Subject: Tethered floodlight drone for rescue sites

We supply fire brigades and rescue services. They want light over a crash or search site within minutes, with no mast to put up. Please design a quadcopter that carries floodlights and hangs on a power tether all night. We expect to sell 300 a year. It is a premium tool: reliability comes before price, but cost still counts.

Our ground box and reel exist. They give 380 V DC and 1,500 W. The tether is 50 m long and weighs 11 g/m. Its plug fits a three-pin M16 locking socket (16 mm panel hole with one flat), and its strain hook needs an eye with a 10 mm hole. A snag can pull 50 N. No live 380 V metal may be touchable.

We need at least 400 W of LED lamps shining down, from 5 to 50 m. If ground power fails, it must fly for at least 2 minutes more to land. It must hold position and heading by itself, also near steel structures.

It travels complete in a case of 480 x 420 x 350 mm inside, and weighs no more than 4 kg without the tether. One person in gloves makes it ready to fly, without tools or loose parts. With the propellers turning it must stay within our 0.9 m square vehicle platform. It also lands on rough ground sloping up to 15 degrees, at up to 1 m/s. A helper must be able to disable the drives by hand before folding it up.

Expect rain, dust and air from -10 to 30 °C.

We have a small workshop with machining, sheet metal, printing and an electronics bench. Regular suppliers do moulding, casting, extrusion, composites, springs, rubber and surface treatment.

# The design

**What the tether has to lift and feed**

The tether weighs 50 x 11 g = 0.55 kg. My mass budget for the craft is 2.95 kg, but a tally of the pieces comes nearer 3.4 kg, so I size on that. The rotors then carry 3.95 kg, or 9.7 N each. I want more than twice that at full thrust, for gusts and snags. At 22 N a rotor the ratio would be 2.3, but only 88 - 38.7 = 49 N would be left against a snag of 50 N. I take 25 N a rotor, a ratio of 100 / 38.7 = 2.6.

A 14 x 5 inch propeller gives the 25 N at about 8,740 rpm and 0.455 N m. A 4010 motor of 370 rpm/V would need 23.6 V for that speed and 1.9 V for its windings, together more than the 25.2 V it is fed with. Wound for 420 rpm/V, it needs 20.8 + 1.6 = 22.4 V. The motor is rated at 0.3 N m with a peak of 0.55, so full thrust is for moments only. Hover takes 8.5 A x 0.023 N m/A = 0.2 N m, which it can hold all night. A 16-inch propeller would need less power, but the front and rear rotor axes are 414 mm apart, and the discs would pass within 8 mm in plan. With 14 inches the gap is 58 mm.

A quadcopter falls when one motor stops. Two more arms would cure that, but at about 0.25 kg each they bring the tally to 3.9 kg, with only 0.1 kg left under the limit. I stay with the four rotors that were asked for, and the risk stays. So the craft needs a parachute that arms only in flight, fires by itself and cuts the drives, for which I allow 0.3 kg; where it cannot open in time, the ground below must be kept clear. That need is missed so far: the model that follows has no parachute. Its size, a place clear of rotors and antennas, and an anchorage for the jolt of its opening have to be worked out before the craft is released.

**Getting it into the case**

The front motors stand 461 mm apart. Fixed arms would measure 461 + 48 = 509 mm over the housings, too wide for a 480 mm case even without propellers. So the arms fold: the front pair back by 113 degrees, then the rear pair forward by 103.

Folded, each front motor housing lies right over a rear arm, so one common level cannot work. I set the front brackets under the deck and the rear ones on the floor plate, 25 mm lower. The screw heads under the front housing then pass about 1 mm above the rear arm's sleeve.

The rear motors hang upside down. That leaves the top of their housings free for two satellite antennas with open sky, 433 mm apart, which give heading without relying on a compass beside steel. It also puts the folded propellers in separate layers.

**A latch without a tool**

At full thrust a front arm bends its joint with 25 N x 198 mm = 4.95 N m. The sleeve presses against the bracket at its upper edge, 11.5 mm above the middle, so hinge and latch together hold 430 N, about 215 N each. A clamping screw would do this, but it is slow in gloves and can be left loose. I use a long lever whose pin drops behind a nose on the sleeve. The nose is undercut by 1.5 degrees, so load draws the lever shut. A 20 N spring, 7 mm from the pivot, keeps it there. The pin bends with 108 N x 5 mm = 0.54 N m, or about 95 MPa, less than half its steel's yield.

The price is accuracy. The latch has no adjustment and only 0.08 mm of play at the nose, so bores, stop faces and nose must lie within 0.02 mm of their places. Brackets, sleeves and levers are therefore milled from 6061-T6, with reamed bores. At 300 craft a year milling has no mould or die to pay for; it asks for inside corners of about 2 mm radius. Disc springs in the hinge give an estimated 0.55 N m of friction to keep a folded arm in.

The arm is an 18 x 16 mm carbon tube. At the sleeve's mouth, 170 mm from the motor, it sees 4.25 N m on 215 mm³, or 20 MPa.

**A box that opens**

The fuselage is two 1.5 mm aluminium plates, 49 mm apart, joined by pillars, brackets and screwed side panels that act as webs. Carbon plates would be lighter, but self-clinching nuts press straight into aluminium, and the deck needs many. Plates and panels are laser cut, and the side panels are bent too. Canopy, dome and blades are moulded for their double curves. Small cases, neck and battery cradle are printed nylon, with no mould to pay for.

For the legs I take 235 N each at a 1 m/s touchdown, an estimate to be checked by drops. Each strut leans out to a skid 137 mm from the centre. A bent channel of 5052, 44 x 13 x 2 mm, ties both legs together. From the skid to the inner socket screws is 102 mm, so it sees 24 N m. At the tether socket's hole its section modulus is about 161 mm³, which gives 149 MPa against a yield of 193, with no help counted from the floor plate.

The tether's strain eye hangs under the floor on two screws that pass through the same beam, with its hole 50 mm below the floor. A 50 N fore-and-aft pull bends its 11 x 6 mm shank with about 31 MPa. Prying over the foot's edge, 3 mm away, it loads each screw with 50 x 50 / 3 / 2 = 417 N, or 83 MPa.

**Power, heat and wires**

A bought, potted converter lowers 380 V to 25.2 V. In a lit hover the bus carries about 38 A, or 960 W, so the tether supplies about 1,000 W at 96% efficiency. A six-cell 1,300 mAh pack stands by behind diodes. It bears 97 A, against 96 A for four motors at their peak, but its XT60 plug is rated at 60 A, so such peaks must stay short. How long plug and pack bear them, also in the cold, has to be measured, and the autopilot set to cut thrust before that. With the lamps out, landing takes 23 A; using 80% of the charge gives 1.3 x 0.8 x 60 / 23 = 2.7 minutes. The speed controllers never brake, because nothing on the bus can take energy back.

Each of the two lamps draws 225 W, half of it heat. Its sink has 24 fins, 94 x 21.7 mm, or 0.1 m² of surface. A 60 mm fan above each draws air through filtered side vents and blows it down between the fins. The front fan also pulls air past the converter's own sink.

The arm leads run inside the tube and through the fold. The way is 13 mm wide so that an XT30 plug passes its bushes. In the bracket's mouth they bend over a nylon horn of 7 mm radius, and loops in the fuselage feed the 35 mm that folding draws out.

**Putting it together, and getting back in**

Lamp posts, beam, legs and tether fittings go on the floor plate first. Arms are built and levelled on the bench, then screwed down as pillars and end walls go in. The deck follows with converter, cradle and boards, then the lamps from below. The side panels go on once the leads are laid, and the canopy after them. The battery slides in at the tail, and the propellers go on last.

For service, four screws free the canopy. The tether socket's lead has a plug at the converter, so either unit can be changed without cutting a wire. Each lamp drops out through the floor with its fan.

**Check against the brief**

- Supply, 1,500 W: met in a lit hover, at about 1,000 W, or 1,060 W with the parachute. Full thrust needs 4 x 0.455 N m x 915 rad/s = 1,665 W at the shafts alone, more than the tether gives even with the lamps out. At its limit the converter puts the lamps out and the battery helps, so full thrust can be held only briefly and eats into the landing reserve; after such a pull the craft must land while the tether still feeds it.
- Lamps, 400 W: 450 W fitted. I estimate 70 to 80 °C at the sinks in 25 °C air. In warmer air they dim themselves, so full light at 30 °C is to be tested; if less than 400 W is left, sinks or fans must grow. The light on the ground from 5 and from 50 m is to be measured.
- Tether, 50 m: met on thrust. Its plug and hook: met, by a three-pin M16 socket with one flat and an eye with a 10 mm hole. Snag of 50 N: met on paper for a short pull. The eye's shank and screws hold it, and full thrust leaves 100 - 41.7 = 58 N above the weight with the parachute aboard. A straight downward snag that hard can still pull the craft down if it outlasts what the motors and the battery bear. That stays open: the time has to be worked out, and the buyer asked whether the reel can pay out under a snag.
- Landing reserve, 2 minutes: 2.7 calculated, about 2.4 with the parachute, to be tested at -10 °C on the lowest charge that it may take off with.
- Case: 434 x 374 x 313 mm with the blades laid back, but without the parachute; whether that fits in too is to be checked.
- Platform, 0.9 m: met, 818 x 770 mm over the discs.
- Mass, 4 kg: between 2.95 and 3.4 kg on paper, up to 3.7 kg with the parachute, to be weighed.
- Gloves, no tools: no loose parts once the charged battery is strapped in; the thumb force, the battery's plug and the minutes it all takes are to be tested.
- Touchdown at 1 m/s: on level ground the beam holds on paper, at 149 MPa of 193. On a slope one skid lands first; its load has to be worked out, and above 235 x 193 / 149 = 304 N the beam must be thicker. The whole leg is to be drop tested with the parachute's weight aboard. Slope of 15 degrees: I estimate tipping at 26, to be tested.
- Touchable 380 V: the converter's plug is touch-proof and the beam is earthed; insulation and earth bond are to be tested.
- Position and heading near steel: to be tested.
- Hand stop: met, while its lead is whole, by a latching button on the canopy. It is for a craft on the ground; turning rotors are stopped by radio. A broken lead leaves the drives live. I chose that so that a bad contact cannot drop the craft, and the button must be tried before each job. A ring lamp in the button is wired across the switches that cut the drives, so it lights only when they are cut off; while it is dark, nobody folds an arm before the ground box is switched off and the battery unplugged.
- Rain, dust and frost: to be tested. The motors are open, and 3.2 mm slits between the side panels' lugs let some air past the filters; foam strips, not in the model yet, must close them.
- Cost: not costed. Of the parts we make, the milled ones will weigh most on it. The fold joints alone take 12 x 300 = 3,600 of them a year; whether our workshop has the hours must be worked out with the cost.

design.py (build123d, millimetres) builds the pieces and their assembly, and ends with product, the parts list, where each made piece names the folder of its shop programs. Its other words: bodies: what moves as one, the first standing still; joins: how the copies of a body hold; joints: a tree, each at 0 in the pose drawn; flexible: thin and springy; stops: copies that meet at the end of a range; springs: their two ends; cables: drawn only; order: each copy with the way it comes from, and how far; show: about six seconds of the product at work; carries: the load of its use; yearly: how many are made in a year; spec: the ratings, loads, sizes and flows of such a product; drives: what moves each axis; tools: tool points with their payload; balances: it walks, flies, swims or balances; tolerances: datums, sizes and fits that matter, by piece. Part 1 of 4:

FILE: design.py
"""Tethered lighting quadcopter with four folding arms. The nose points to -y."""

import functools
import math
from bisect import bisect
from itertools import accumulate

from build123d import *


# ---- Axes. Root: the middle of a fold's stop face. Heading: degrees from abeam toward the tail.
FRONT_ROOT, FRONT_HEADING, FRONT_REACH = (61, -118), -31, 198
REAR_ROOT, REAR_HEADING, REAR_REACH = (76, 128), 25, 155
LATCH_RANGE, REAR_SPLAY = 10, 35
FRONT_FOLD, REAR_FOLD = 113, 103  # the front arms fold first; packed, no arm touches another or the fuselage
FRONT_BLADE_FOLD, REAR_BLADE_FOLD = (-119, 135), (-121, 129)  # a blade folds until it meets the hub

# ---- Fuselage
PLATE_T, PANEL_T = 1.5, 1
FLOOR_TOP, PILLAR_H, BRACKET_H = 165, 25, 24
FLOOR_Z, DECK_Z = FLOOR_TOP - PLATE_T, FLOOR_TOP + PILLAR_H + BRACKET_H
DECK_TOP, WALL_H = DECK_Z + PLATE_T, PILLAR_H + BRACKET_H
FRONT_Z, REAR_Z = DECK_Z - BRACKET_H / 2, FLOOR_TOP + BRACKET_H / 2
M3_CLEAR, M3_FREE, M25_CLEAR, M25_FREE, CUTTER_R = 3.2, 3.4, 2.7, 2.9, 2.1  # FREE: a looser fit; CUTTER_R: milled inside corners
FLOOR_HALF = [(66.5, -124, 15), (66.5, -98, 8), (59.5, -87, 8), (59.5, 88, 8), (76, 110, 5), (69, 122, 5), (60, 135.5, 6)]  # x, y, corner radius; it reaches under the rear hinge pins
PILLAR_PLAN = [(38.5, -120, 2), (64.5, -120, 13), (64.5, -98, 3), (58, -94.4, 3), (51, -94.4, 3), (38.5, -113, 2)]
PILLAR_CORE, PILLAR_CORE_D = (53.5, -111), 12  # lightening hole
POST_L, POST_CORE_D = 10, 6
DOWEL_D, DOWEL_L, DOWEL_IN, DOWEL_HOLE = 2, 6, 4, 2.1  # ISO 2338 pins locate plates, brackets and pillars on each other; HOLE: in the plates
END_PANEL_Y, END_PANEL_W, PANEL_CORNER_R = (-120.6, 131.6), (97, 106), 2  # front, rear
FRONT_NOTCH_X = 39.5  # the front panel clears the fold brackets
SIDE_PANEL_X, SIDE_PANEL_FROM, SIDE_PANEL_TO = 56.5, -94, 89  # it slides in between the heels of the arms
FLARE_ANGLE, FLARE_L, FLARE_R = 27, 15, 2
TAB_W, TAB_H, TAB_LEAD, SLOT_W, SLOT_L, END_TABS = 10, 2, 0.8, 1.5, 10.8, (-32, 32)  # the end panels' tabs stand in slots of both plates
PANEL_H = WALL_H - 0.4  # over a panel's edges and lugs, so that it slides in between the plates
LUG_W, LUG_L, LUG_R, LUG_X, SIDE_LUGS = 20, 11, 1, 50.8, (-84, -16, 52, 76)  # screwed to both plates, the side panels are the webs of a box beam
LUG_HOLE, CLINCH_HOLE, CLINCH_NUT = 3.6, 4.2, (6.3, 1.5, 0.9)  # M3 self-clinching nut: across, high, shank
VENT_W, VENT_H, VENT_PITCH, SIDE_VENTS = 4, 20, 7, [(9, -56), (13, 36)]  # cooling inlets: count and middle of each row
FILTER, FILTER_Y = (172, 22.6, 3), -3  # a foam mat behind the inlets stops spray and grit
NOSE_WAY, NOSE_WAY_AT, TAIL_WAY, TAIL_WAY_AT = 16, (43, -35), 22, (38, 96)  # cable ways in the deck, on both sides: an XT30 plug passes the front ones, an XT60 the rear ones
BUSH_WALL, BUSH_FLANGE, BUSH_PLAY = 0.5, 1, 0.1
BEAM_L, BEAM_W, BEAM_H, BEAM_T = 111, 44, 13, 2  # a channel across the floor ties both legs and the tether's eye together
EARTH_X, NUT_H, TERMINAL_T, TERMINAL_L, TERMINAL_Z = -22, 2.4, 0.75, 15, 1.65  # earth stud with an M3 crimp ring terminal

# ---- Fold joint: x along the arm from the stop face, y toward the hinge
BRACKET_L, BRACKET_W, CABLE_WAY = 21, 24, 13  # body and bore lie under the canopy; an XT30 plug passes the bushes
BRACKET_BOLTS, BRACKET_THREAD, BRACKET_DOWELS = [(-16, 9), (-16, -9)], 10, [(-18.5, 4.5), (-18.5, -4.5)]
HINGE, KNUCKLE_R, CHEEK_R, KNUCKLE_H, FORK_W, FORK_L, FORK_PLAY = (-7, 14.5), 4, 4.3, 18, 10, 14.3, 0.3
FAIRLEAD_SEAT, FAIRLEAD_L, FAIRLEAD_PLAY, FAIRLEAD_SET, FAIRLEAD_KEY = 15, 13.5, 0.2, 0.7, 3  # a nylon fairlead lines the bracket's mouth: its bore, how far it stands back, and the notch that keys it
HORN_R, HORN_W, BUSH_PROUD = 7, 7.6, 0.5  # folded, the leads lie in a groove on its horn, on a radius of 9 at least; the sleeve's bush stands out of the metal
TONGUE_W, EAR_W = 9, 9.7
HEEL, HEEL_RAMP, HEEL_BLEND = [(-5.8, -4.3, 0.8), (-3.3, -4.3)], 3, 6  # about the hinge, as folded: the tongue's heel then lies on the fork's floor
PIN_HOLE, PIN_PLAY, PIN_TAP, PIN_THREAD, PIN_LEAD, PIN_HEAD = 4, 0.04, 2.5, (6, 7.5), 0.3, (5.5, 1.5)  # M2.5: tapped, drilled; each screw seats on its pin's end at 0.5 N m; the lever pins' hexagon heads lie underneath
PIN_D = PIN_HOLE - PIN_PLAY
CHEEK_HOLE, HINGE_FLANGE = 5.5, (8, 0.5)  # the hinge pin's shoulder draws the tongue against a bush's flange: 0.55 N m of friction keeps a folded arm in
HINGE_HEAD, HEAD_GAP, KEY_W, KEY_PLAY = (8, 1.5), 0.3, 9.6, 0.1  # a flat of its hexagon head lies against the bracket, so that no fold turns pin or screw
THRUST_WASHER = (8, 4, 0.3)  # between shoulder and tongue; chosen from 0.2 to 0.4 so that the pin stands out of the bracket by the springs' fitted height
DISC_SPRING, DISC_CONE, DISCS = (8, 4.2, 0.4), 0.05, 2  # DIN 2093 A 8, nested round the pin's end; the seated screw leaves them this much of their 0.2 cone: 420 N
HINGE_TOP, HINGE_SHOULDER = KNUCKLE_H / 2 + DISCS * DISC_SPRING[2] + DISC_CONE, -TONGUE_W / 2 - THRUST_WASHER[2]
SLEEVE_D, SLEEVE_L, SLEEVE_FLANGE, SLEEVE_H, SLEEVE_R = 22, 28, 4, 23, 4
SLEEVE_SEAT, SLEEVE_BOLT, SPOT_D, SPOT_Z = 5, 17.5, 9, 10.3  # the spot face takes a 5.5 socket spanner
LINER_D, LINER_ID, LINER_HOLE = 4, 3.1, 4.1  # a nylon tube covers the cross screw where the leads pass it
RIB_T, RIB_BLEND, HOOK_IN, HOOK_OUT, HOOK_RELIEF = 5, 3.2, -10.3, -15.4, 10.2  # the hook under the lever; RELIEF: a radius about the tube
HOOK_UNDERCUT, HOOK_PLAY, LEVER_PLAY = 1.5, 0.08, 0.2  # the hook lies past centre, so the arm's load draws the lever shut against its stop
LATCH_BAND = 0.02  # the latch has no adjustment: its bores, stop faces and hook lie within this of their places
LEVER_PIVOT, LEVER_ANGLE, LEVER_CATCH, LEVER_H = (4.5, -18), 10, 31, 15
LEVER_TAIL, LEVER_BEND, LEVER_TIP, LEVER_BACK, LEVER_FLOOR, LEVER_EDGE, LEVER_CHANNEL = -10, 33.5, 42, -5.2, -3.5, 3.2, 35.6
LEVER_WAIST, LEVER_CHAMFER = 1, 0.5
SPRING_AT, SPRING_D, SPRING_WIRE, SPRING_FITTED, SPRING_FREE, SPRING_COILS = -7, 4, 0.7, 12, 15.5, 10  # 20 N with the lever shut
SPRING_POCKET, SPRING_RECESS = 4.4, 0.5
TUBE_D, TUBE_ID, TUBE_BORE, LEAD_IN = 18, 16, 18.1, 0.4

# ---- Motor housings: origin on the motor's axis at the tube's height, the tube comes from -x
HOUSING_H, HOUSING_FLOOR, MOTOR_RELIEF, CAVITY_R = 10.5, 2.5, 24.2, 21.8  # HOUSING_H: above and below the tube's axis
LOBE_R, LOBE_AT, LOBE_ANGLES, LOBE_THREAD = 3, 18.6, (90, -90), (6, 7.5)  # two bosses for the lid or the pod
FRONT_CUP_R, FRONT_SEAT, FRONT_NECK, FRONT_TUBE_END = 24, 6, -50, -28
RIM_CHAMFER, RIM_ARC = 0.6, 250
LID_T, DRAIN_D, DRAIN_X = 1, 2.5, -22  # rain that comes in by the motor's leads runs out here
FRONT_NECK_HALF = [(FRONT_NECK, 11, 1), (-41, 11, 4.5), (-37, 14, 4), (-10, 14)]
FLUTE_Y, FLUTE_Z, FLUTE_END = 12, 4, -45  # apex line of the four bevels on the neck
LEAD_WINDOW, LEAD_WINDOW_X, CHANNEL_END, CHANNEL_W = (11, 11, 3.5), -24.5, -31, 14
FRONT_CAP_X, FRONT_CAP_L, FRONT_CAP_SCREW, FRONT_CAP_SPLIT = -32.7, 9, 11.2, -4  # clamp under the neck
FRONT_CAP_BOTTOM = -11
REAR_CUP_R, REAR_SEAT, REAR_NECK_W, REAR_TUBE_END = 24.5, -8, 28, -27
REAR_CAP_X, REAR_CAP_L, REAR_CAP_W, REAR_CAP_SCREW, EAR_T, EAR_Z, JAW_W = -38.5, 11, 34, 13.5, 3.5, -5.5, 20
RAMP, RAMP_Z, REAR_CAP_ROOF, REAR_CAP_EAVES, REAR_CAP_SINK = [(-26, 21.1), (-38, 15.7)], 3, 12, 3.3, 5.2  # apex line of the ramps on the shoulders; the clamp's flat top, its edges and its counterbores
CLAMP_GAP, DIMPLES, DIMPLE_D, DIMPLE_H = 0.6, [(-27, 11), (-27, -11)], 2.5, 2
LEAD_SLOT, LEAD_SLOT_X, HOUSING_BUSH_L = (5, 10), -16.8, 6
POD_D, POD_RING_H, POD_CAP_H, POD_WALL, POD_ID, POD_FLOOR, POD_SPIGOT, POD_HOLE = 49, 12, 23.5, 1.5, 43, 2, 10, 8
POD_PLAY, POD_BARB, POD_FINGER, POD_SLIT, POD_GROOVE = 0.3, 0.5, 22, 1, (7.3, 2.5, 0.7)  # three fingers of 22 deg snap into the cap's groove (from, wide, deep)
POD_ANTENNA, POD_PAD = (28, 30), (24, 3)  # a foam pad on the antenna, squeezed by a third, holds the cap up against the barbs

# ---- Motor 4010, 420 KV: four M3 on a 25 circle, propeller seat with a 4 pilot and M3 at 12
MOTOR_D, MOTOR_H, MOTOR_BASE_D, MOTOR_BASE_T, MOTOR_PCD, MOTOR_SHAFT, MOTOR_OPENING = 46.4, 25, 44, 4, 25, 4, 9
PROP_SEAT_D, PROP_SCREWS, PROP_THREAD = 18, [(0, 6), (0, -6)], 4.5
STATOR_D, MOTOR_BEARINGS, BEARING_D, BEARING_W = 40, (1, 15), 9, 4  # 684ZZ

# ---- Propeller, 14 x 5 inch
PIVOT_R, HUB_END_R, HUB_MID_R, HUB_BOSS_H, HUB_BAR_T, HUB_BAR_W = 24.5, 6.5, 9.5, 3.5, 3, 10
HUB_SLOT, HUB_SLOT_X, CAP_BAR_T, CAP_STEP_H, CAP_BAR_H, CAP_BOSS_R = (7, 4.4), 13.8, 2.2, 3, 4, 3.8
WASHER, WASHER_T, ROOT_T, ROOT_R, ROOT_HOLE = (10, 5.3), 0.5, 5, 6, 5.1  # a nylon washer under a blade and a wave washer on it hold it by friction
BLADE_BUSH = (5, 3.1, ROOT_T + 2 * WASHER_T)  # the blade turns on this steel sleeve, which its screw clamps between hub and cap
HUB_TOP = HUB_BOSS_H + HUB_BAR_T
BLADE_Z, CAP_BAR_Z = HUB_TOP + WASHER_T + ROOT_T / 2, HUB_TOP + 2 * WASHER_T + ROOT_T
# distance from the pivot; leading edge y, z; trailing edge y, z; thickness; thickness of the edges
BLADE_ROWS = [(3, 4.6, 0, -4.6, 0, 4.4, 3), (8, 5.6, 0.2, -5.8, -0.4, 4.2, 2.4), (13, 7.6, 1.1, -9, -2.1, 3.9, 1.6), (18, 9.4, 2.2, -14, -4.9, 3.5, 1.1),
              (24, 10.4, 2.9, -18.2, -7.2, 3.2, 0.9), (31, 10.9, 3, -18.2, -6.9, 3, 0.8), (45, 11.4, 3, -17.2, -5.4, 2.8, 0.8), (65, 11.4, 3, -15.6, -3.4, 2.5, 0.8),
              (90, 10.6, 3, -12.6, -1.4, 2.2, 0.8), (115, 9.2, 3, -9.6, 0.1, 1.8, 0.8), (136, 7.8, 3, -7.4, 1, 1.5, 0.8), (146, 7, 3, -6.4, 1.4, 1.4, 0.8),
              (150.5, 6.5, 3.1, -6.2, 2.4, 1.3, 0.8), (153.5, 5.6, 3.5, -6.1, 4.8, 1.2, 0.8)]
ROTOR_POSE = {"front right": (47, 1, 0), "front left": (136, -17, -4), "rear right": (133, 9, -22), "rear left": (47, -6, -7)}

# ---- Canopy: y, half width, top, fullness of the section
CANOPY_WALL, NOSE_ROUND, TAIL_ROUND = 1.5, 17, 12
CANOPY_ROWS = [(-196, 34.5, 237, 2.2), (-166, 41.5, 242.5, 2.2), (-153, 47.5, 246, 2.2), (-137, 56, 249.5, 2.25), (-122, 64, 252, 2.4), (-108, 66.5, 253, 2.45), (-92, 62.5, 254, 2.4), (-74, 60, 254, 2.2),
               (-45, 61.5, 254, 2.2), (5, 63, 254, 2.3), (55, 62.5, 252, 2.3), (80, 63, 249, 2.3), (92, 70.5, 247, 2.3), (104, 77, 245, 2.3), (120, 77.5, 242, 2.2), (142, 64, 238, 2.2), (158, 48, 234, 2.2), (178, 36, 231, 2.2)]
RIM_Z, SKIRT_T, LAND_W, DECK_PLAY = DECK_Z + 0.3, 1.6, 2, 0.4  # the rim is a skirt round the deck's edge; a land inside it presses the seal
SEAL_W, SEAL_T, SEAL_GAP = 4, 3, 2  # a foam strip round the deck, squeezed by a third when the bosses stand on the deck
CANOPY_SCREWS, BOSS_D, INSERT_D, INSERT_L, DRAFT = [(-28, -158), (28, -158), (-24, 150), (24, 150)], 7.5, 4, 4, 1
CANOPY_SLOT = (5, M3_FREE)  # the canopy's screws stand in lengthwise slots of the deck, which take up the moulding's shrinkage; its skirt locates it
NECK_Y, NECK_FLANGE, NECK_OVAL, NECK_PAD_Z, NECK_SEAT, NECK_STEP, NECK_TOP, NECK_BORE = -48, (30, 38), (22, 30), 249, 251, 254.5, 259, 14  # the seat runs out of the crown on both sides, and drains there
NECK_SCREWS, NECK_BOSS_D = [(x, NECK_Y + y) for x in (-12, 12) for y in (-16, 16)], 9
NECK_TAB, NECK_TAB_Y, SEAT_PLAY = (17, 8, 4), -80, 0.5
NECK_GASKET, NECK_GASKET_T, NECK_RECESS = (20.3, 28.3), 3, 2  # closed-cell foam, one under the neck and one on it
BUTTON_Y, BUTTON_Z, BUTTON_WALL, BUTTON_BOSS_D, BUTTON_D, BUTTON_L = 68, 252.5, 2, 22, 12, 23  # the stop button stands behind the dome, well above and between the rotors
DOME_Y, DOME_SEAM, DOME_OVAL, DOME_WALL, DOME_LIP = -28, 275, (48, 76), 1.5, 2.5
DOME_PROFILE = [(1, 0), (0.997, 4), (0.965, 11), (0.86, 20.5), (0.63, 30.5), (0.33, 36.3), (0.15, 37.7), (0.04, 38)]  # share of the oval, height
BOWL_PROFILE = [(0.985, 0), (0.965, -4.5), (0.9, -9.5), (0.78, -14), (0.68, -16)]
BOWL_BAND, BOWL_BAND_H = (47.7, 75.6), 1.5  # a narrow band under the seam
TRAY_Z, TRAY_T, TRAY = 274, 2, (40, 112)
SENSOR_SIZE, SENSOR_Y, SENSOR_Z, SENSOR_WALL, SENSOR_SCREWS = (24.5, 12, 15), -112, 250.5, 1.4, (-8.5, 8.5)
SENSOR_WINDOW, SENSOR_WINDOW_Z, SENSOR_PAD_T, SENSOR_LEAD = (23, 10.5, 1), 8, 2, 5
SENSOR_RIBS, SENSOR_GROOVE = 3, (1, 0.5, 2.5)  # wide, deep, pitch

# ---- Legs
SKID_X, SKID_Y, SKID_L, SKID_D, SKID_ID, STRUT_D, STRUT_ID, LEG_ANGLE = 137, 18, 306, 10, 8, 16, 14, 31.5
FOAM_D, FOAM_L, FOAM_RINGS, FOAM_GAP = 20, 96, 6, 17
SKID_Z = FOAM_D / 2
STRUT_FROM, STRUT_L, STRUT_BORE, SKID_BORE = 10, 160, 16.1, 10.1
TEE_L, TEE_R, TEE_H, TEE_COLLAR_D, TEE_TAPER_H, TEE_WEB_H, TEE_WEB_T, TEE_SLIT = 31, 7, 31, 20.5, 17, 12, 8, 1
TEE_NECK_D, TEE_BAND_Z = 19.7, 26  # the collar stands out as a band above this height
TEE_SCREWS = [(13, 9.3), (-13, 9.3)]  # they draw the slit tee shut on the skid
SOCKET_W, SOCKET_DEPTH, SOCKET_BOLT, SOCKET_FOOT = 20, 22, 10, (13, 35, 5.5)  # under the floor
SOCKET_SCREWS = [(x, y) for x in (-8, 8) for y in (-14, 14)]
END_CAP_PROFILE = [(7.6, 0), (8, 2.5), (7.4, 5), (8.8, 10), (9.3, 15), (8.6, 20), (7, 24.5), (7.8, 27), (7.4, 30)]
END_CAP_DEPTH, SLEEVE_GRIP = 26, 0.3  # caps and foam sleeves are this much under the skid

# ---- Lamps and electrics. Both fans draw air in at the side vents and blow it out between the lamps' fins
LAMP_Y, LAMP_DROP, LAMP_SIZE = (-44, 78), (22, 35), (94, 70, 2.5)  # front, rear; DROP: the posts under the floor. The rear lamp hangs lower, to leave its fan room under the battery
FIN_T, FIN_PITCH, FINS, LAMP_FIN_H, COOLER_FIN_H, COOLER_BASE = 0.4, 1.8, 24, 21.7, 16, 2
BEZEL_H, BEZEL_OPENING, BEZEL_REBATE, LAMP_SCREW_X = 7.5, (63, 53), (75, 65, 6.3), 41.5
BEZEL_QUARTER = [(39.5, 34.5, 4), (46, 29.5, 4), (46, 20, 4), (39.5, 15, 9)]
GLASS, GLASS_Z, GLASS_GASKET_T, LAMP_GASKET_T = (73, 63, 1.5), 4, 1, 5  # the bezel's lip traps the glass between two gaskets, each squeezed by a fifth
LED_PANEL, LAMP_LEAD_Y, LAMP_LEAD_D, POST_D = (68, 58, 1.6), 25, 5, 5.5
FAN_S, FAN_T, FAN_P, FAN_BORE, FAN_HUB, GUARD_T = 60, 15, 50, 57, 26, 1  # 60 fan, holes at 50
FAN_HATCH, LEAD_NOTCH = (61, 61, 4.5), (12, 13, 3)  # lamp and fan drop out through the floor as one
CONVERTER, CONVERTER_Y, CONVERTER_SCREWS = (66, 104, 16), -40, (56, 94)
OUTLET, OUTLET_AT, OUTLET_PLAY = (12, 25, 4), (-26, -48), 0.5  # its potted 25 V gland stands in a hole of the deck that passes the XT90 plug, 23 x 12
INLET, INLET_X, INLET_NOSE, INLET_GRIP = (15, 9, 8), 16, (12, 6, 7), 10  # its 380 V socket looks aft; the plug's nose and grip
INLET_LATCH, INLET_BARB = (1, 5), (0.6, 2)  # the plug's latch faces the open side: thick, wide; its barb: high, long
BOARD, BOARD_Y, BOARD_HOLES, STANDOFF_H = (96, 70, 1.6), 27, (88, 24), 8
FRONT_SOCKETS = {"left": -40, "converter": -21, "lamp": 24, "right": 40}  # x along the board's front edge
REAR_SOCKETS = {"left": -40, "lamp": -24, "battery": 21, "right": 40}  # and along its rear edge
SIGNAL_SOCKETS = {"autopilot": (8.2, -4), "converter": (-5.2, -4), "front fan": (11, 4), "rear fan": (-11, 58), "button": (6, 58)}
BATTERY, BATTERY_Y, STRAP, STRAP_Z = (38, 98, 27), 93, (16, 1), 196  # it slides in from the tail, under the deck
CRADLE_L, CRADLE_FLOOR, CRADLE_WALL, CRADLE_PLAY, CRADLE_EAR = 86, 1, 1.5, 0.3, (9, 10, 3)
CRADLE_WINDOW, CRADLE_WINDOWS = (24, 15, 4), (66, 94)
KEEPER_W, KEEPER_SLOT, KEEPER_Y = 6, (17, 1.6), 112  # the strap is threaded through a keeper on the front wall and one on each side
CRADLE_SCREWS, BATTERY_HATCH = [(x, y) for x in (-24.5, 24.5) for y in (50, 122)], (45, 30)
CRADLE_H = BATTERY[2] + 2 * CRADLE_PLAY + CRADLE_FLOOR
XT60, XT60_FLANGE, XT60_PITCH, XT60_AT = (8.2, 15.8, 15), (12, 27, 3), 21, (34, 196)  # the battery's XT60 panel socket on the rear wall: x, z
XT60_NOSE, XT60_TIGHT, XT60_GRIP = (6.6, 14.2, 7), 0.04, 12
AUTOPILOT, AUTOPILOT_Y, PAD_T = (44, 80, 16), -102, 3
MODULE, RADIO_Y, RECEIVER_Y, PORT = (24, 40, 12), -162, 122, (5, 3)  # PORT: height and depth of a row of sockets
ESC = (28, 11.5, 5)
CLIP_D, CLIP_W, CLIP_T, CLIP_X, CLIP_Y = 10, 6, 1, 39.5, (-80, 82)  # the arms' leads slide in these eyes on the floor, clear of the fans
LEAD_SLEEVE_D, LEAD_SLEEVE_END = 7, 7  # a braided sleeve holds each arm's leads from inside the fuselage to this far past the fold
TETHER_Y, TETHER_HOLE, TETHER_FLAT, TETHER_PLAY = 24, 16, 7.4, 0.1  # the socket goes in from inside with its leads and plug, and a flat keeps it from turning
TETHER_FLANGE, TETHER_BACK, TETHER_BARREL = (21, 3), 10.5, 13.5
EYE_Y, EYE_T, EYE_FOOT, EYE_SHANK, EYE_DROP, EYE_R, EYE_HOLE, EYE_SCREWS = 4, 6, (32, 9), 11, 50, 9, 10, (-11.5, 11.5)  # the hook swings below the tether's plug and the lamps

PITCH = {2.5: 0.45, 3: 0.5}
BASE = (Align.CENTER, Align.CENTER, Align.MIN)
HANG = (Align.CENTER, Align.CENTER, Align.MAX)


# ================================================================ sketch helpers
def turned(point, degrees, about=(0, 0)):
    c, s = math.cos(math.radians(degrees)), math.sin(math.radians(degrees))
    return (about[0] + point[0] * c - point[1] * s, about[1] + point[0] * s + point[1] * c)


def grid(across, along, y=0):
    return [(i * across / 2, y + k * along / 2) for i in (-1, 1) for k in (-1, 1)]


def outline(corners):
    """A polygon of (x, y) or (x, y, radius)."""
    area = sum(a[0] * b[1] - a[1] * b[0] for a, b in zip(corners, corners[1:] + corners[:1]))
    face = Face(Wire.make_polygon([c[:2] for c in (corners if area > 0 else corners[::-1])]))
    for x, y, radius in (c for c in corners if len(c) > 2):
        face = face.fillet_2d(radius, [face.vertices().sort_by_distance((x, y, 0))[0]])
    return face


def about_y(half):
    return half + [(-c[0], *c[1:]) for c in reversed(half)]


def about_x(half):
    return half + [(c[0], -c[1], *c[2:]) for c in reversed(half)]


def corners_of(sketch, inner=True):
    """The re-entrant (or the salient) corners of a sketch: those that a cutter leaves round."""
    face, found = sketch.faces()[0], []
    ends = [(edge @ end, (edge % end) * (1 - 2 * end)) for edge in face.edges() for end in (0, 1)]
    for vertex in sketch.vertices():
        bisector = sum((way for at, way in ends if (at - Vector(vertex)).length < 1e-4), Vector())
        if bisector.length > 0.1 and face.is_inside(Vector(vertex) + bisector.normalized() * 0.05) != inner:
            found.append(vertex)
    return found


def drilled(d, depth, point=140):
    """A blind hole below z = 0 that ends in the drill's point."""
    return Solid.revolve(Face(Wire.make_polygon([(0, 0, 0), (d / 2, 0, 0), (d / 2, 0, -depth), (0, 0, -depth - d / 2 * math.tan(math.radians(90 - point / 2)))])), 360, Axis.Z)


def tapped(d, thread, depth, point=140):
    return drilled(d - PITCH[d], depth, point) + Solid.make_cylinder(d / 2, thread, Plane.XY.offset(-thread))


def socket_bore(d, depth):
    """A flat-bottomed seat for a tube below z = 0, with its lead-in."""
    return Solid.revolve(Face(Wire.make_polygon([(0, 0, 0), (d / 2 + LEAD_IN, 0, 0), (d / 2, 0, -LEAD_IN), (d / 2, 0, -depth), (0, 0, -depth)])), 360, Axis.Z)


def lead_ins(d, ends, width=LEAD_IN):
    """The chamfers at the mouths of a bore; each end is a place whose z points out of it."""
    return [end * Solid.make_cone(d / 2 - 0.1, d / 2 + width, width + 0.1, Plane.XY.offset(-width - 0.1)) for end in ends]


def both_faces(points, height):
    """Places on the upper and the lower face of a piece, each with z pointing out of it."""
    return [facing((x, y, way * height / 2), (0, 0, way)) for x, y in points for way in (1, -1)]


def dowel_holes(points, height):
    """Reamed, from both faces."""
    hole = drilled(DOWEL_D - 0.2, DOWEL_IN + 1) + Solid.make_cylinder(DOWEL_D / 2, DOWEL_IN + 0.3, Plane.XY.offset(-DOWEL_IN - 0.3)) + lead_ins(DOWEL_D, [Pos()], PIN_LEAD)
    return [end * hole for end in both_faces(points, height)]


def vee(end, start, height):
    """What a 90 degree cutter takes whose point runs at z = 0 from start, and stops at end."""
    with BuildPart() as cut:
        Cone(0, height, height, align=BASE)
        with BuildSketch(Plane.YZ):
            add(outline([(0, 0), (height, height), (-height, height)]))
        extrude(amount=-math.dist(start, end))
    return Location(end, math.degrees(math.atan2(end[1] - start[1], end[0] - start[0]))) * cut.part


def facing(origin, way):
    return Plane(origin, z_dir=way).location


def on_lever(u, v):
    return turned((u, v), LEVER_ANGLE, LEVER_PIVOT)


def on_hook(y):
    return (HOOK_CENTRE[0] + math.sqrt(HOOK_R**2 - (y - HOOK_CENTRE[1]) ** 2), y)


HOOK_R, HOOK_CENTRE = LEVER_CATCH - PIN_D / 2 - HOOK_PLAY, turned((-LEVER_CATCH, 0), LEVER_ANGLE + HOOK_UNDERCUT, on_lever(LEVER_CATCH, 0))
LUG_SCREWS = [(side * LUG_X, y) for side in (1, -1) for y in SIDE_LUGS]
LAMP_SCREWS = grid(2 * LAMP_SCREW_X, FAN_P)
FRONT_BOLTS = [turned(p, FRONT_HEADING, FRONT_ROOT) for p in BRACKET_BOLTS]
REAR_BOLTS = [turned(p, REAR_HEADING, REAR_ROOT) for p in BRACKET_BOLTS]
NOSE_BOLTS, TAIL_BOLTS = ([(side * x, y) for side in (1, -1) for x, y in bolts] for bolts in (FRONT_BOLTS, REAR_BOLTS))
CORNER_BOLTS = NOSE_BOLTS + TAIL_BOLTS
FRONT_DOWELS, REAR_DOWELS = ([turned(p, heading, root) for p in BRACKET_DOWELS] for heading, root in ((FRONT_HEADING, FRONT_ROOT), (REAR_HEADING, REAR_ROOT)))
CORNER_DOWELS = about_y(FRONT_DOWELS + REAR_DOWELS)
FAN_SCREWS, LAMP_POSTS = grid(FAN_P, FAN_P), [(x, lamp + y) for lamp in LAMP_Y for x, y in LAMP_SCREWS]
CONVERTER_BOLTS, BOARD_POSTS = grid(*CONVERTER_SCREWS, CONVERTER_Y), grid(*BOARD_HOLES, BOARD_Y)
MOTOR_SCREWS = [turned((MOTOR_PCD / 2, 0), a) for a in (45, 135, 225, 315)]
LOBES = [turned((LOBE_AT, 0), a) for a in LOBE_ANGLES]
LEG_TOP_X = SKID_X - (FLOOR_Z - SKID_Z) * math.tan(math.radians(LEG_ANGLE))  # where a strut's axis meets the floor
SOCKET_RISE = (FLOOR_Z - SKID_Z) / math.cos(math.radians(LEG_ANGLE)) - (STRUT_FROM + STRUT_L - SOCKET_DEPTH)
SOCKET_FACE = Location((0, 0, SOCKET_RISE), (0, LEG_ANGLE, 0))  # the face that lies on the floor
LEG_SCREWS = [(side * (LEG_TOP_X + x), SKID_Y + y) for side in (1, -1) for x, y in SOCKET_SCREWS]
BEAM_SCREWS, EARTH_STUD = LEG_SCREWS + [(x, EYE_Y) for x in EYE_SCREWS], (EARTH_X, SKID_Y)
SPRING_SEAT = facing((*on_lever(SPRING_AT, LEVER_FLOOR - SPRING_RECESS), 0), (*turned((0, 1), LEVER_ANGLE), 0))


# ================================================================ fuselage
def panel_slots():
    return [(x, y) for y in END_PANEL_Y for x in END_TABS]


def tether_outline(play=0):
    with BuildSketch() as section:
        Circle(TETHER_HOLE / 2 + play)
        with Locations((0, TETHER_FLAT + play)):
            Rectangle(TETHER_HOLE, TETHER_HOLE, align=(Align.CENTER, Align.MIN), mode=Mode.SUBTRACT)
    return section.sketch


def make_floor_plate():
    with BuildPart() as floor:
        with BuildSketch():
            add(outline(about_y(FLOOR_HALF)))
            with Locations(*panel_slots()):
                SlotOverall(SLOT_L, SLOT_W, mode=Mode.SUBTRACT)
            with Locations(*[(0, y) for y in LAMP_Y]):
                RectangleRounded(*FAN_HATCH, mode=Mode.SUBTRACT)
                with Locations((0, FAN_S / 2)):
                    RectangleRounded(*LEAD_NOTCH, mode=Mode.SUBTRACT)
            with Locations((0, TETHER_Y)):
                add(tether_outline(TETHER_PLAY), mode=Mode.SUBTRACT)
            for d, points in ((M3_CLEAR, [*CORNER_BOLTS, *BEAM_SCREWS, *LAMP_POSTS, EARTH_STUD]), (LUG_HOLE, LUG_SCREWS), (DOWEL_HOLE, CORNER_DOWELS)):
                with Locations(*points):
                    Circle(d / 2, mode=Mode.SUBTRACT)
        extrude(amount=PLATE_T)
    return floor.part


def make_deck_plate():
    with BuildPart() as deck:
        with BuildSketch():
            add(inside_rim(SKIRT_T + DECK_PLAY))
            with Locations(*panel_slots()):
                SlotOverall(SLOT_L, SLOT_W, mode=Mode.SUBTRACT)
            with Locations(OUTLET_AT):
                RectangleRounded(OUTLET[0] + 2 * OUTLET_PLAY, OUTLET[1] + 2 * OUTLET_PLAY, 3, mode=Mode.SUBTRACT)
            with Locations(*CANOPY_SCREWS):
                SlotOverall(*CANOPY_SLOT, rotation=90, mode=Mode.SUBTRACT)
            for d, points in ((NOSE_WAY, about_y([NOSE_WAY_AT])), (TAIL_WAY, about_y([TAIL_WAY_AT])), (M3_CLEAR, CORNER_BOLTS), (LUG_HOLE, LUG_SCREWS),
                              (DOWEL_HOLE, CORNER_DOWELS), (CLINCH_HOLE, CONVERTER_BOLTS + BOARD_POSTS + CRADLE_SCREWS)):
                with Locations(*points):
                    Circle(d / 2, mode=Mode.SUBTRACT)
        extrude(amount=PLATE_T)
    return deck.part


def make_canopy_seal():
    with BuildPart() as seal:
        with BuildSketch():
            add(inside_rim(SKIRT_T + DECK_PLAY))
            add(inside_rim(SKIRT_T + DECK_PLAY + SEAL_W), mode=Mode.SUBTRACT)
        extrude(amount=SEAL_T)
    return seal.part


def beam_blank(width):
    """The beam's web with the tether's hole; x across the craft, y from the legs."""
    with BuildSketch() as blank:
        Rectangle(BEAM_L, width)
        with Locations((0, TETHER_Y - SKID_Y)):
            add(tether_outline(TETHER_PLAY), mode=Mode.SUBTRACT)
    return blank.sketch


def make_leg_beam():  # left bare, so that it earths what is screwed to it
    web = BEAM_W - 4 * BEAM_T
    with BuildPart() as beam:
        extrude(beam_blank(web), amount=BEAM_T)
        revolve(beam.faces().sort_by(Axis.Y)[-1], Axis((0, web / 2, 2 * BEAM_T), (1, 0, 0)), 90)
        revolve(beam.faces().filter_by(Axis.Y).sort_by(Axis.Y)[0], Axis((0, -web / 2, 2 * BEAM_T), (-1, 0, 0)), 90)
        extrude(beam.faces().filter_by(Axis.Z).group_by(Axis.Z)[-1], amount=BEAM_H - 2 * BEAM_T)
        with Locations((0, -SKID_Y)), Locations(*BEAM_SCREWS, EARTH_STUD):
            Hole(M3_FREE / 2)
    return beam.part


def make_front_pillar():
    with BuildPart() as pillar:
        with BuildSketch():
            add(outline(PILLAR_PLAN))
        extrude(amount=PILLAR_H / 2, both=True)
        with Locations(*FRONT_BOLTS):
            Hole(M3_CLEAR / 2)
        add(dowel_holes(FRONT_DOWELS, PILLAR_H), mode=Mode.SUBTRACT)
        with Locations(PILLAR_CORE):
            Hole(PILLAR_CORE_D / 2)
    return pillar.part


def make_rear_post():
    with BuildPart() as post:
        with BuildSketch():
            with Locations((BRACKET_BOLTS[0][0], 0)):
                RectangleRounded(POST_L, BRACKET_W, 1.5)
                Circle(POST_CORE_D / 2, mode=Mode.SUBTRACT)
        extrude(amount=PILLAR_H / 2, both=True)
        with Locations(*BRACKET_BOLTS):
            Hole(M3_CLEAR / 2)
        add(dowel_holes(BRACKET_DOWELS, PILLAR_H), mode=Mode.SUBTRACT)
    return post.part


def panel_blank(start, end, tabs=(), vents=()):
    """A wall panel in the flat: x along it, y from its middle height."""
    tip = PANEL_H / 2 + TAB_H
    with BuildSketch() as blank:
        with Locations(((start + end) / 2, 0)):
            Rectangle(end - start, PANEL_H)
        for x in tabs:
            with Locations((x, 0)):
                add(outline(about_y(about_x([(TAB_W / 2 - TAB_LEAD, tip), (TAB_W / 2, tip - TAB_LEAD)]))))
        for count, middle in vents:
            with Locations((middle, 0)), GridLocations(VENT_PITCH, 0, count, 1):
                SlotOverall(VENT_H, VENT_W, rotation=90, mode=Mode.SUBTRACT)
    return blank.sketch


def make_front_panel():
    with BuildPart() as panel:
        extrude(panel_blank(-END_PANEL_W[0] / 2, END_PANEL_W[0] / 2, END_TABS), amount=PANEL_T)
        with Locations(*[(side * (FRONT_NOTCH_X + 10), PILLAR_H - PANEL_H / 2 - 0.3) for side in (1, -1)]):
            Box(20, WALL_H, PANEL_T, align=(Align.CENTER, Align.MIN, Align.MIN), mode=Mode.SUBTRACT)
        ends = panel.edges().filter_by(Axis.Z).group_by(Axis.X)
        fillet([end.sort_by(Axis.Y)[0] for end in (ends[0], ends[-1])], PANEL_CORNER_R)
    return panel.part


XT60_PLACE = (XT60_AT[0], XT60_AT[1] - FLOOR_TOP - PANEL_H / 2)  # on the rear panel
XT60_SCREWS = [(0, XT60_PITCH / 2), (0, -XT60_PITCH / 2)]


def make_rear_panel():
    with BuildPart() as panel:
        with BuildSketch():
            add(panel_blank(-END_PANEL_W[1] / 2, END_PANEL_W[1] / 2, END_TABS))
            with Locations((0, PANEL_H / 2)):
                RectangleRounded(BATTERY_HATCH[0], 2 * BATTERY_HATCH[1], 2, mode=Mode.SUBTRACT)
            with Locations(XT60_PLACE):
                RectangleRounded(XT60[0] + 0.4, XT60[1] + 0.4, 1, mode=Mode.SUBTRACT)
                with Locations(*XT60_SCREWS):
                    Circle(M25_CLEAR / 2, mode=Mode.SUBTRACT)
        extrude(amount=PANEL_T)
    return panel.part


LUG_BEND = PANEL_H / 2 - PANEL_T - LUG_R  # where a lug's bend begins
LUG_REACH = SIDE_PANEL_X - PANEL_T / 2 - LUG_X  # from the wall's inner face to the nuts


def side_blank(end, lugs_to):
    """A side panel in the flat; between its lugs both edges are cut back behind the bend."""
    first, last = SIDE_LUGS[0], SIDE_LUGS[-1]
    with BuildSketch() as blank:
        add(panel_blank(SIDE_PANEL_FROM, end, vents=SIDE_VENTS))
        with Locations(((first + last) / 2, 0)), GridLocations(0, 2 * (LUG_BEND - PANEL_T) + LUG_L, 1, 2):
            RectangleRounded(last - first + LUG_W + 4 * PANEL_T, LUG_L, PANEL_T, mode=Mode.SUBTRACT)
        with Locations(*[(x, 0) for x in SIDE_LUGS]):
            Rectangle(LUG_W, 2 * lugs_to)
    return blank.sketch


def make_side_panel():
    with BuildPart() as lug:
        with BuildSketch(Plane.YZ):
            with Locations((LUG_BEND, -LUG_R)):
                Circle(LUG_R + PANEL_T)
                Circle(LUG_R, mode=Mode.SUBTRACT)
                Rectangle(LUG_L, LUG_L, align=Align.MIN, mode=Mode.INTERSECT)
            with Locations((PANEL_H / 2, -LUG_R)):
                Rectangle(PANEL_T, LUG_L - LUG_R - PANEL_T, align=Align.MAX)
        extrude(amount=LUG_W / 2, both=True)
        with Locations(facing((0, PANEL_H / 2, -LUG_REACH), (0, 1, 0))):
            Hole(CLINCH_HOLE / 2, PANEL_T)
        mirror(about=Plane.XZ)
    with BuildPart() as panel:
        extrude(side_blank(SIDE_PANEL_TO, LUG_BEND), amount=PANEL_T)
        revolve(panel.faces().sort_by(Axis.X)[-1], Axis((SIDE_PANEL_TO, 0, PANEL_T + FLARE_R), (0, -1, 0)), FLARE_ANGLE)
        extrude(panel.faces().filter_by(GeomType.PLANE).sort_by(Axis.X)[-1], amount=FLARE_L)  # flares out to the rear bracket
        with Locations(*[(x, 0) for x in SIDE_LUGS]):
            add(lug.part)
    return panel.part


# ================================================================ fold joint
def make_fold_bracket():
    r = -LEVER_FLOOR
    rocker = lambda u: on_lever(*turned((u, -r), -LATCH_RANGE))  # the open lever's tail lies on this flank
    with BuildPart() as bracket:
        with Locations((-BRACKET_L / 2, 0, 0)):
            Box(BRACKET_L, BRACKET_W, BRACKET_H)
        fillet(bracket.edges().filter_by(Axis.Z).group_by(Axis.X)[0], 1.5)
        with BuildSketch() as knuckle:
            Rectangle(BRACKET_L - 2, BRACKET_W, align=(Align.MAX, Align.CENTER))
            with Locations(HINGE):
                Circle(CHEEK_R)
                Rectangle(2 * CHEEK_R, CHEEK_R, align=(Align.CENTER, Align.MAX))
            fillet(corners_of(knuckle.sketch_local), CUTTER_R)
        extrude(amount=KNUCKLE_H / 2, both=True)
        with BuildSketch() as ear:  # the shut lever lies on its forward flank
            Rectangle(BRACKET_L - 2, BRACKET_W, align=(Align.MAX, Align.CENTER))
            add(outline([(rocker(LEVER_TAIL)[0] - 3, -BRACKET_W / 2 + 1), (*rocker(LEVER_TAIL - 1), 1), on_lever(0, LEVER_PLAY - r),
                         on_lever(2, -r), (*on_lever(5, -r), 1), (*on_lever(5, r), 3), (0, on_lever(-4, r)[1]), (0, -BRACKET_W / 2 + 1)]))
            fillet(corners_of(ear.sketch_local), CUTTER_R)
        extrude(amount=EAR_W / 2, both=True)
        for way in (1, -1):  # either wall keys the pin's head, and the other clears the springs
            with BuildSketch(Plane.XY.offset(way * KNUCKLE_H / 2)), Locations(HINGE):
                RectangleRounded(KEY_W, HINGE_HEAD[0] + 2 * KEY_PLAY, CUTTER_R)
            extrude(amount=way * BRACKET_H, mode=Mode.SUBTRACT)
        with BuildSketch(Plane.XZ.offset(KNUCKLE_R + FORK_PLAY - HINGE[1])):  # fork
            RectangleRounded(2 * FORK_L, FORK_W, CUTTER_R)
        extrude(amount=-3 * KNUCKLE_R, mode=Mode.SUBTRACT)
        with Locations(Plane.YZ):  # cable way
            CounterBoreHole(CABLE_WAY / 2, FAIRLEAD_SEAT / 2, FAIRLEAD_L, BRACKET_L)
        Box(FAIRLEAD_KEY, BRACKET_W / 2, FORK_W, align=(Align.MAX, Align.MIN, Align.CENTER), mode=Mode.SUBTRACT)
        for d, at, height in ((CHEEK_HOLE, HINGE, KNUCKLE_H), (PIN_HOLE, LEVER_PIVOT, EAR_W)):
            with Locations(at):
                Hole(d / 2)
            add(lead_ins(d, both_faces([at], height), PIN_LEAD), mode=Mode.SUBTRACT)
        with Locations(*BRACKET_BOLTS):
            Hole((3 - PITCH[3]) / 2)
        with Locations(*both_faces(BRACKET_BOLTS, BRACKET_H)):
            Hole(3 / 2, BRACKET_THREAD)
        add(dowel_holes(BRACKET_DOWELS, BRACKET_H), mode=Mode.SUBTRACT)
        add(SPRING_SEAT * Rot(X=180) * drilled(SPRING_POCKET, SPRING_FITTED, 118), mode=Mode.SUBTRACT)
    return bracket.part


def make_fairlead():
    """It lies in the fold bracket's frame; the horn is on the side of the hinge."""
    bore, outside, edge = CABLE_WAY / 2 - BUSH_WALL, (FAIRLEAD_SEAT - FAIRLEAD_PLAY) / 2, HINGE[1] - KNUCKLE_R - FORK_PLAY
    with BuildPart() as way:
        with BuildSketch():
            add(outline([(-FAIRLEAD_L, 0), (-FAIRLEAD_L, bore), (-FAIRLEAD_SET, bore, 0.8), (-FAIRLEAD_SET, outside), (0, outside), (0, 0)]))
        revolve(axis=Axis.X)
        Box(FAIRLEAD_KEY, BRACKET_W, HORN_W, align=(Align.MAX, Align.MIN, Align.CENTER))
        with Locations((-FAIRLEAD_SET - HORN_R, edge)):
            Cylinder(HORN_R, BRACKET_H, mode=Mode.SUBTRACT)
    with BuildPart() as fairlead:
        with BuildSketch(Plane.YZ.offset(-FAIRLEAD_L)):
            Circle(outside)
        extrude(amount=FAIRLEAD_L - FAIRLEAD_SET)
        with BuildSketch(Plane.YZ.offset(-FAIRLEAD_KEY)):
            Rectangle(edge, FORK_W - 2 * FAIRLEAD_PLAY, align=(Align.MIN, Align.CENTER))
        extrude(amount=FAIRLEAD_KEY - FAIRLEAD_SET)
        add(way.part, mode=Mode.SUBTRACT)
    return fairlead.part

def root_sleeve(fold):
    """The sleeves differ only in the heel that ends the fold."""
    heel = [(*turned(p[:2], -fold, HINGE), *p[2:]) for p in HEEL] + [turned((0, -KNUCKLE_R), HEEL_BLEND - fold, HINGE)]
    half = BRACKET_W / 2
    with BuildSketch() as plan:
        with BuildLine():
            Polyline(on_hook(HOOK_IN), (SLEEVE_L, HOOK_IN), (SLEEVE_L, half), (0, half), (0, -half), (12, -half), (20, HOOK_OUT), on_hook(HOOK_OUT))
            RadiusArc(on_hook(HOOK_OUT), on_hook(HOOK_IN), -HOOK_R)
        make_face()
        fillet(plan.vertices().sort_by_distance((SLEEVE_L, HOOK_IN, 0))[0], CUTTER_R)
        fillet(plan.vertices().sort_by_distance((12, -half, 0))[0], 6)
    with BuildPart() as sleeve:
        with BuildSketch(Plane.YZ) as barrel:
            Circle(SLEEVE_D / 2)
            Rectangle(SLEEVE_D, RIB_T, align=(Align.MAX, Align.CENTER))
            fillet(corners_of(barrel.sketch_local), RIB_BLEND)
        extrude(amount=2 * SLEEVE_L)
        with BuildSketch(Plane.YZ):
            RectangleRounded(BRACKET_W, SLEEVE_H, SLEEVE_R)
        extrude(amount=SLEEVE_FLANGE)
        extrude(plan.sketch, amount=SLEEVE_H, both=True, mode=Mode.INTERSECT)
        with BuildSketch():  # tongue
            with Locations(HINGE):
                Circle(KNUCKLE_R)
            add(outline([turned((KNUCKLE_R, 0), -68, HINGE), (0, half + 1, CUTTER_R), (0, half - 4), (SLEEVE_FLANGE, half - 4), (SLEEVE_FLANGE, HINGE[1] + KNUCKLE_R, 5),
                         (HINGE[0] + HEEL_RAMP, HINGE[1] + KNUCKLE_R, CUTTER_R), *heel, HINGE]))
        extrude(amount=TONGUE_W / 2, both=True)
        with Locations(Plane.YZ):
            Hole(CABLE_WAY / 2, SLEEVE_L)
        with Locations(facing((SLEEVE_L, 0, 0), (1, 0, 0))):
            add(socket_bore(TUBE_BORE, SLEEVE_L - SLEEVE_SEAT), mode=Mode.SUBTRACT)
            Cylinder(HOOK_RELIEF, SLEEVE_L, align=BASE, mode=Mode.SUBTRACT)
        with Locations(HINGE):
            Hole(PIN_HOLE / 2)
        add(lead_ins(PIN_HOLE, both_faces([HINGE], TONGUE_W), PIN_LEAD), mode=Mode.SUBTRACT)
        for way in (1, -1):
            with Locations(facing((SLEEVE_BOLT, 0, way * SLEEVE_D / 2), (0, 0, way))):
                CounterBoreHole(LINER_HOLE / 2, SPOT_D / 2, SLEEVE_D / 2 - SPOT_Z, SLEEVE_D / 2)
    return sleeve.part


def make_root_sleeve():
    return root_sleeve(FRONT_FOLD)


def make_rear_root_sleeve():
    return root_sleeve(REAR_FOLD)


def make_latch_lever():
    pins = [(0, 0), (LEVER_CATCH, 0)]
    back = [(LEVER_TAIL, LEVER_BACK, 1), (LEVER_BEND, LEVER_BACK, 8), (LEVER_TIP - 3, LEVER_BACK + 2.4, 2.5), (LEVER_TIP, LEVER_BACK + 1.8, 0.8)]  # the tip curls out for a finger
    face = [(LEVER_TIP, -0.7, 0.8), (LEVER_CATCH + 5, -0.2, 2.5), (LEVER_CATCH + 3, LEVER_EDGE, 3), (LEVER_CATCH - 3, LEVER_EDGE, 3), (LEVER_CATCH - 6, LEVER_WAIST, 4),
            (6, LEVER_WAIST, 4), (3, LEVER_EDGE, 3), (-3, LEVER_EDGE, 6), (LEVER_TAIL, 0, 1)]
    with BuildPart() as lever:
        with BuildSketch():
            add(outline(back + face))
        extrude(amount=LEVER_H / 2, both=True)
        chamfer(lever.faces().filter_by(Axis.Z).edges(), LEVER_CHAMFER)
        with BuildSketch(Plane.XZ.offset(-LEVER_FLOOR)):
            RectangleRounded(2 * LEVER_CHANNEL, FORK_W, CUTTER_R)
        extrude(amount=-LEVER_H, mode=Mode.SUBTRACT)
        with Locations(facing((SPRING_AT, LEVER_FLOOR, 0), (0, 1, 0))):
            Hole(SPRING_POCKET / 2, SPRING_RECESS)
        with Locations(*pins):
            Hole(PIN_HOLE / 2)
        add(lead_ins(PIN_HOLE, both_faces(pins, LEVER_H), PIN_LEAD), mode=Mode.SUBTRACT)
    return lever.part


def tapped_pin(foot, shoulder, top):
    """A pin that goes in from below, on a given solid foot, with a thread in its upper end."""
    with BuildPart() as pin:
        with Locations((0, 0, shoulder)):
            Cylinder(PIN_D / 2, top - shoulder, align=BASE)
        chamfer(pin.edges().sort_by(Axis.Z)[-1], PIN_LEAD)
        add(foot)
        add(Pos(Z=top) * tapped(PIN_TAP, *PIN_THREAD, 118), mode=Mode.SUBTRACT)
    return pin.part


def make_hinge_pin():
    under = -KNUCKLE_H / 2 - HEAD_GAP
    with BuildPart() as foot:
        with BuildSketch(Plane.XY.offset(under)):
            RegularPolygon(HINGE_HEAD[0] / 2, 6, major_radius=False)
        extrude(amount=-HINGE_HEAD[1])
        with Locations((0, 0, under)):
            Cylinder((CHEEK_HOLE - PIN_PLAY) / 2, HINGE_SHOULDER - under, align=BASE)
    return tapped_pin(foot.part, HINGE_SHOULDER, HINGE_TOP)


def make_lever_pin():
    head = extrude(Plane.XY.offset(-LEVER_H / 2) * RegularPolygon(PIN_HEAD[0] / 2, 6, major_radius=False), -PIN_HEAD[1])
    return tapped_pin(head, -LEVER_H / 2, LEVER_H / 2)


def tube(d, bore, length, cross_hole=None, way=(0, 1, 0), cross_d=M3_CLEAR):
    with BuildPart() as stock:
        with BuildSketch():
            Circle(d / 2)
            Circle(bore / 2, mode=Mode.SUBTRACT)
        extrude(amount=length)
        if cross_hole:
            with Locations(facing((0, 0, cross_hole), way)):
                Hole(cross_d / 2)
    return stock.part


def make_latch_spring():
    return tube(SPRING_D, SPRING_D - 2 * SPRING_WIRE, SPRING_FITTED)


FRONT_TUBE_L, REAR_TUBE_L = FRONT_REACH + FRONT_TUBE_END - SLEEVE_SEAT, REAR_REACH + REAR_TUBE_END - SLEEVE_SEAT


def make_front_tube():
    return tube(TUBE_D, TUBE_ID, FRONT_TUBE_L, SLEEVE_BOLT - SLEEVE_SEAT, (1, 0, 0), LINER_HOLE)


def make_rear_tube():
    return tube(TUBE_D, TUBE_ID, REAR_TUBE_L, SLEEVE_BOLT - SLEEVE_SEAT, (1, 0, 0), LINER_HOLE)


# ================================================================ motor housings and pods
@functools.cache
def front_plan():
    with BuildSketch() as plan:
        Circle(FRONT_CUP_R)
        add(outline(about_x(FRONT_NECK_HALF)))
        fillet(corners_of(plan.sketch_local), 5)
    return plan.sketch


@functools.cache
def cavity(channel=0):
    """The room for the speed controller, with its screw bosses."""
    with BuildSketch() as room:
        Circle(CAVITY_R)
        with Locations(*[Rot(Z=a) * Pos(X=LOBE_AT + LOBE_R) for a in LOBE_ANGLES]):
            SlotOverall(4 * LOBE_R, 2 * LOBE_R, mode=Mode.SUBTRACT)
        if channel:
            RectangleRounded(-channel, CHANNEL_W, CUTTER_R, align=(Align.MAX, Align.CENTER))
        fillet(corners_of(room.sketch_local, inner=False), CUTTER_R)
    return room.sketch


def make_front_housing():
    with BuildPart() as flute:
        add(Pos(Z=FLUTE_Z) * vee((FLUTE_END, FLUTE_Y), (FRONT_NECK - 2, FLUTE_Y), HOUSING_H - FLUTE_Z + 1))
        mirror(about=Plane.XZ)
        mirror(about=Plane.XY)
    with BuildPart() as rim:
        with BuildSketch(Plane.XZ.rotated((0, 0, -RIM_ARC / 2))):
            add(outline([(FRONT_CUP_R + RIM_CHAMFER, FRONT_SEAT - 2 * RIM_CHAMFER), (FRONT_CUP_R + RIM_CHAMFER, FRONT_SEAT + RIM_CHAMFER), (FRONT_CUP_R - 2 * RIM_CHAMFER, FRONT_SEAT + RIM_CHAMFER)]))
        revolve(axis=Axis.Z, revolution_arc=RIM_ARC)
    with BuildPart() as housing:
        extrude(front_plan(), amount=HOUSING_H, both=True)
        with Locations((0, 0, FRONT_SEAT)):
            Cylinder(MOTOR_RELIEF, HOUSING_H, align=BASE, mode=Mode.SUBTRACT)
        add([flute.part, rim.part], mode=Mode.SUBTRACT)
        with BuildSketch(Plane.XY.offset(FRONT_SEAT - HOUSING_FLOOR)):
            add(cavity(CHANNEL_END))
        extrude(amount=-2 * HOUSING_H, mode=Mode.SUBTRACT)
        with BuildSketch(Plane.XY.offset(FRONT_SEAT - HOUSING_FLOOR)):  # the motor's leads go down here
            with Locations((LEAD_WINDOW_X, 0)):
                RectangleRounded(*LEAD_WINDOW)
        extrude(amount=HOUSING_H, mode=Mode.SUBTRACT)
        with Locations((FRONT_CAP_X, 0, FRONT_CAP_SPLIT)):
            Box(FRONT_CAP_L + 0.4, 2 * FRONT_CUP_R, HOUSING_H, align=HANG, mode=Mode.SUBTRACT)
        add(facing((FRONT_NECK, 0, 0), (-1, 0, 0)) * socket_bore(TUBE_BORE, FRONT_TUBE_END - FRONT_NECK), mode=Mode.SUBTRACT)
        with Locations(*[(x, y, FRONT_SEAT) for x, y in MOTOR_SCREWS]):
            Hole(M3_CLEAR / 2, HOUSING_FLOOR)
        with Locations((0, 0, FRONT_SEAT)):
            Hole(MOTOR_OPENING / 2, HOUSING_FLOOR)
        for x, y, z in [(x, y, -HOUSING_H) for x, y in LOBES] + [(FRONT_CAP_X, way * FRONT_CAP_SCREW, FRONT_CAP_SPLIT) for way in (1, -1)]:
            add(facing((x, y, z), (0, 0, -1)) * tapped(2.5, *LOBE_THREAD), mode=Mode.SUBTRACT)
    return housing.part


def make_housing_lid():
    with BuildPart() as lid:
        with BuildSketch():
            add(front_plan())
            with Locations((FRONT_CAP_X + FRONT_CAP_L / 2 + 0.3, 0)):
                Rectangle(100, 100, align=(Align.MAX, Align.CENTER), mode=Mode.SUBTRACT)
            with Locations(*LOBES):
                Circle(M25_CLEAR / 2, mode=Mode.SUBTRACT)
            with Locations((DRAIN_X, 0)):
                Circle(DRAIN_D / 2, mode=Mode.SUBTRACT)
        extrude(amount=LID_T)
    return lid.part


def make_front_clamp():
    bottom, top = FRONT_CAP_BOTTOM, FRONT_CAP_SPLIT - CLAMP_GAP
    with BuildPart() as cap:
        with BuildSketch(Plane.XY.offset(bottom)):
            RectangleRounded(FRONT_CAP_L, 2 * FRONT_CAP_SCREW + 5.6, 3)
        extrude(amount=top - bottom)
        with Locations(Plane.YZ):
            Hole(TUBE_D / 2, FRONT_CAP_L)
        with Locations((0, FRONT_CAP_SCREW), (0, -FRONT_CAP_SCREW)):
            Hole(M25_CLEAR / 2, -2 * bottom)
    return cap.part


def make_rear_housing():
    mouth, shoulder = REAR_CAP_X - REAR_CAP_L / 2, REAR_CAP_X + REAR_CAP_L / 2 + 0.3
    with BuildPart() as housing:
        with BuildSketch() as plan:
            Circle(REAR_CUP_R)
            add(outline(about_x([(mouth, REAR_CAP_W / 2, 1), (shoulder, REAR_CAP_W / 2, 3), (shoulder + 5, REAR_NECK_W / 2, 5), (-10, REAR_NECK_W / 2)])))
            fillet(corners_of(plan.sketch_local), 4.5)
        extrude(amount=HOUSING_H, both=True)
        with Locations((0, 0, REAR_SEAT)):
            Cylinder(REAR_CUP_R + 1, HOUSING_H, align=HANG, mode=Mode.SUBTRACT)
        with Locations((shoulder, 0, -CLAMP_GAP / 2)):  # the clamp's upper half is a piece of its own
            Box(30, 60, 30, align=(Align.MAX, Align.CENTER, Align.MIN), mode=Mode.SUBTRACT)
        for way in (1, -1):
            add(Pos(Z=RAMP_Z) * vee(*[(x, way * y) for x, y in RAMP], HOUSING_H - RAMP_Z + 1), mode=Mode.SUBTRACT)
        with BuildSketch(Plane.XY.offset(EAR_Z)):
            with Locations((shoulder - 15, JAW_W / 2 + 10), (shoulder - 15, -JAW_W / 2 - 10)):
                RectangleRounded(30, 20, 3.5)
        extrude(amount=-HOUSING_H, mode=Mode.SUBTRACT)
        with BuildSketch(Plane.XY.offset(REAR_SEAT + HOUSING_FLOOR)):
            add(cavity())
        extrude(amount=2 * HOUSING_H, mode=Mode.SUBTRACT)
        with BuildSketch(Plane.XY.offset(REAR_SEAT)):
            Circle(MOTOR_OPENING / 2)
            with Locations(*MOTOR_SCREWS):
                Circle(M3_CLEAR / 2)
            with Locations((LEAD_SLOT_X, 0)):
                RectangleRounded(*LEAD_SLOT, 2.2)
        extrude(amount=HOUSING_FLOOR, mode=Mode.SUBTRACT)
        add(facing((mouth, 0, 0), (-1, 0, 0)) * socket_bore(TUBE_BORE, REAR_TUBE_END - mouth), mode=Mode.SUBTRACT)
        add(facing((REAR_TUBE_END, 0, 0), (-1, 0, 0)) * drilled(CABLE_WAY, -REAR_TUBE_END - CAVITY_R + 1), mode=Mode.SUBTRACT)
        with Locations(*[(REAR_CAP_X, way * REAR_CAP_SCREW, 0) for way in (1, -1)]):
            Hole(2.5 / 2, -EAR_Z)
        for x, y in LOBES:
            add(Pos(x, y, HOUSING_H) * tapped(2.5, *LOBE_THREAD), mode=Mode.SUBTRACT)
        for x, y in DIMPLES:
            add(Pos(x, y, HOUSING_H) * drilled(DIMPLE_D, DIMPLE_H), mode=Mode.SUBTRACT)
    return housing.part


def make_rear_clamp():
    top = HOUSING_H + CLAMP_GAP / 2
    with BuildPart() as cap:
        with BuildSketch(Plane.YZ):
            add(outline(about_y([(REAR_CAP_W / 2, CLAMP_GAP / 2), (REAR_CAP_W / 2, REAR_CAP_EAVES), (REAR_CAP_ROOF / 2, top, 4)])))
            Circle(TUBE_D / 2, mode=Mode.SUBTRACT)
        extrude(amount=REAR_CAP_L / 2, both=True)
        with Locations((0, REAR_CAP_SCREW, top), (0, -REAR_CAP_SCREW, top)):
            CounterBoreHole(M25_CLEAR / 2, REAR_CAP_SINK / 2, HOUSING_H - EAR_T)
    return cap.part
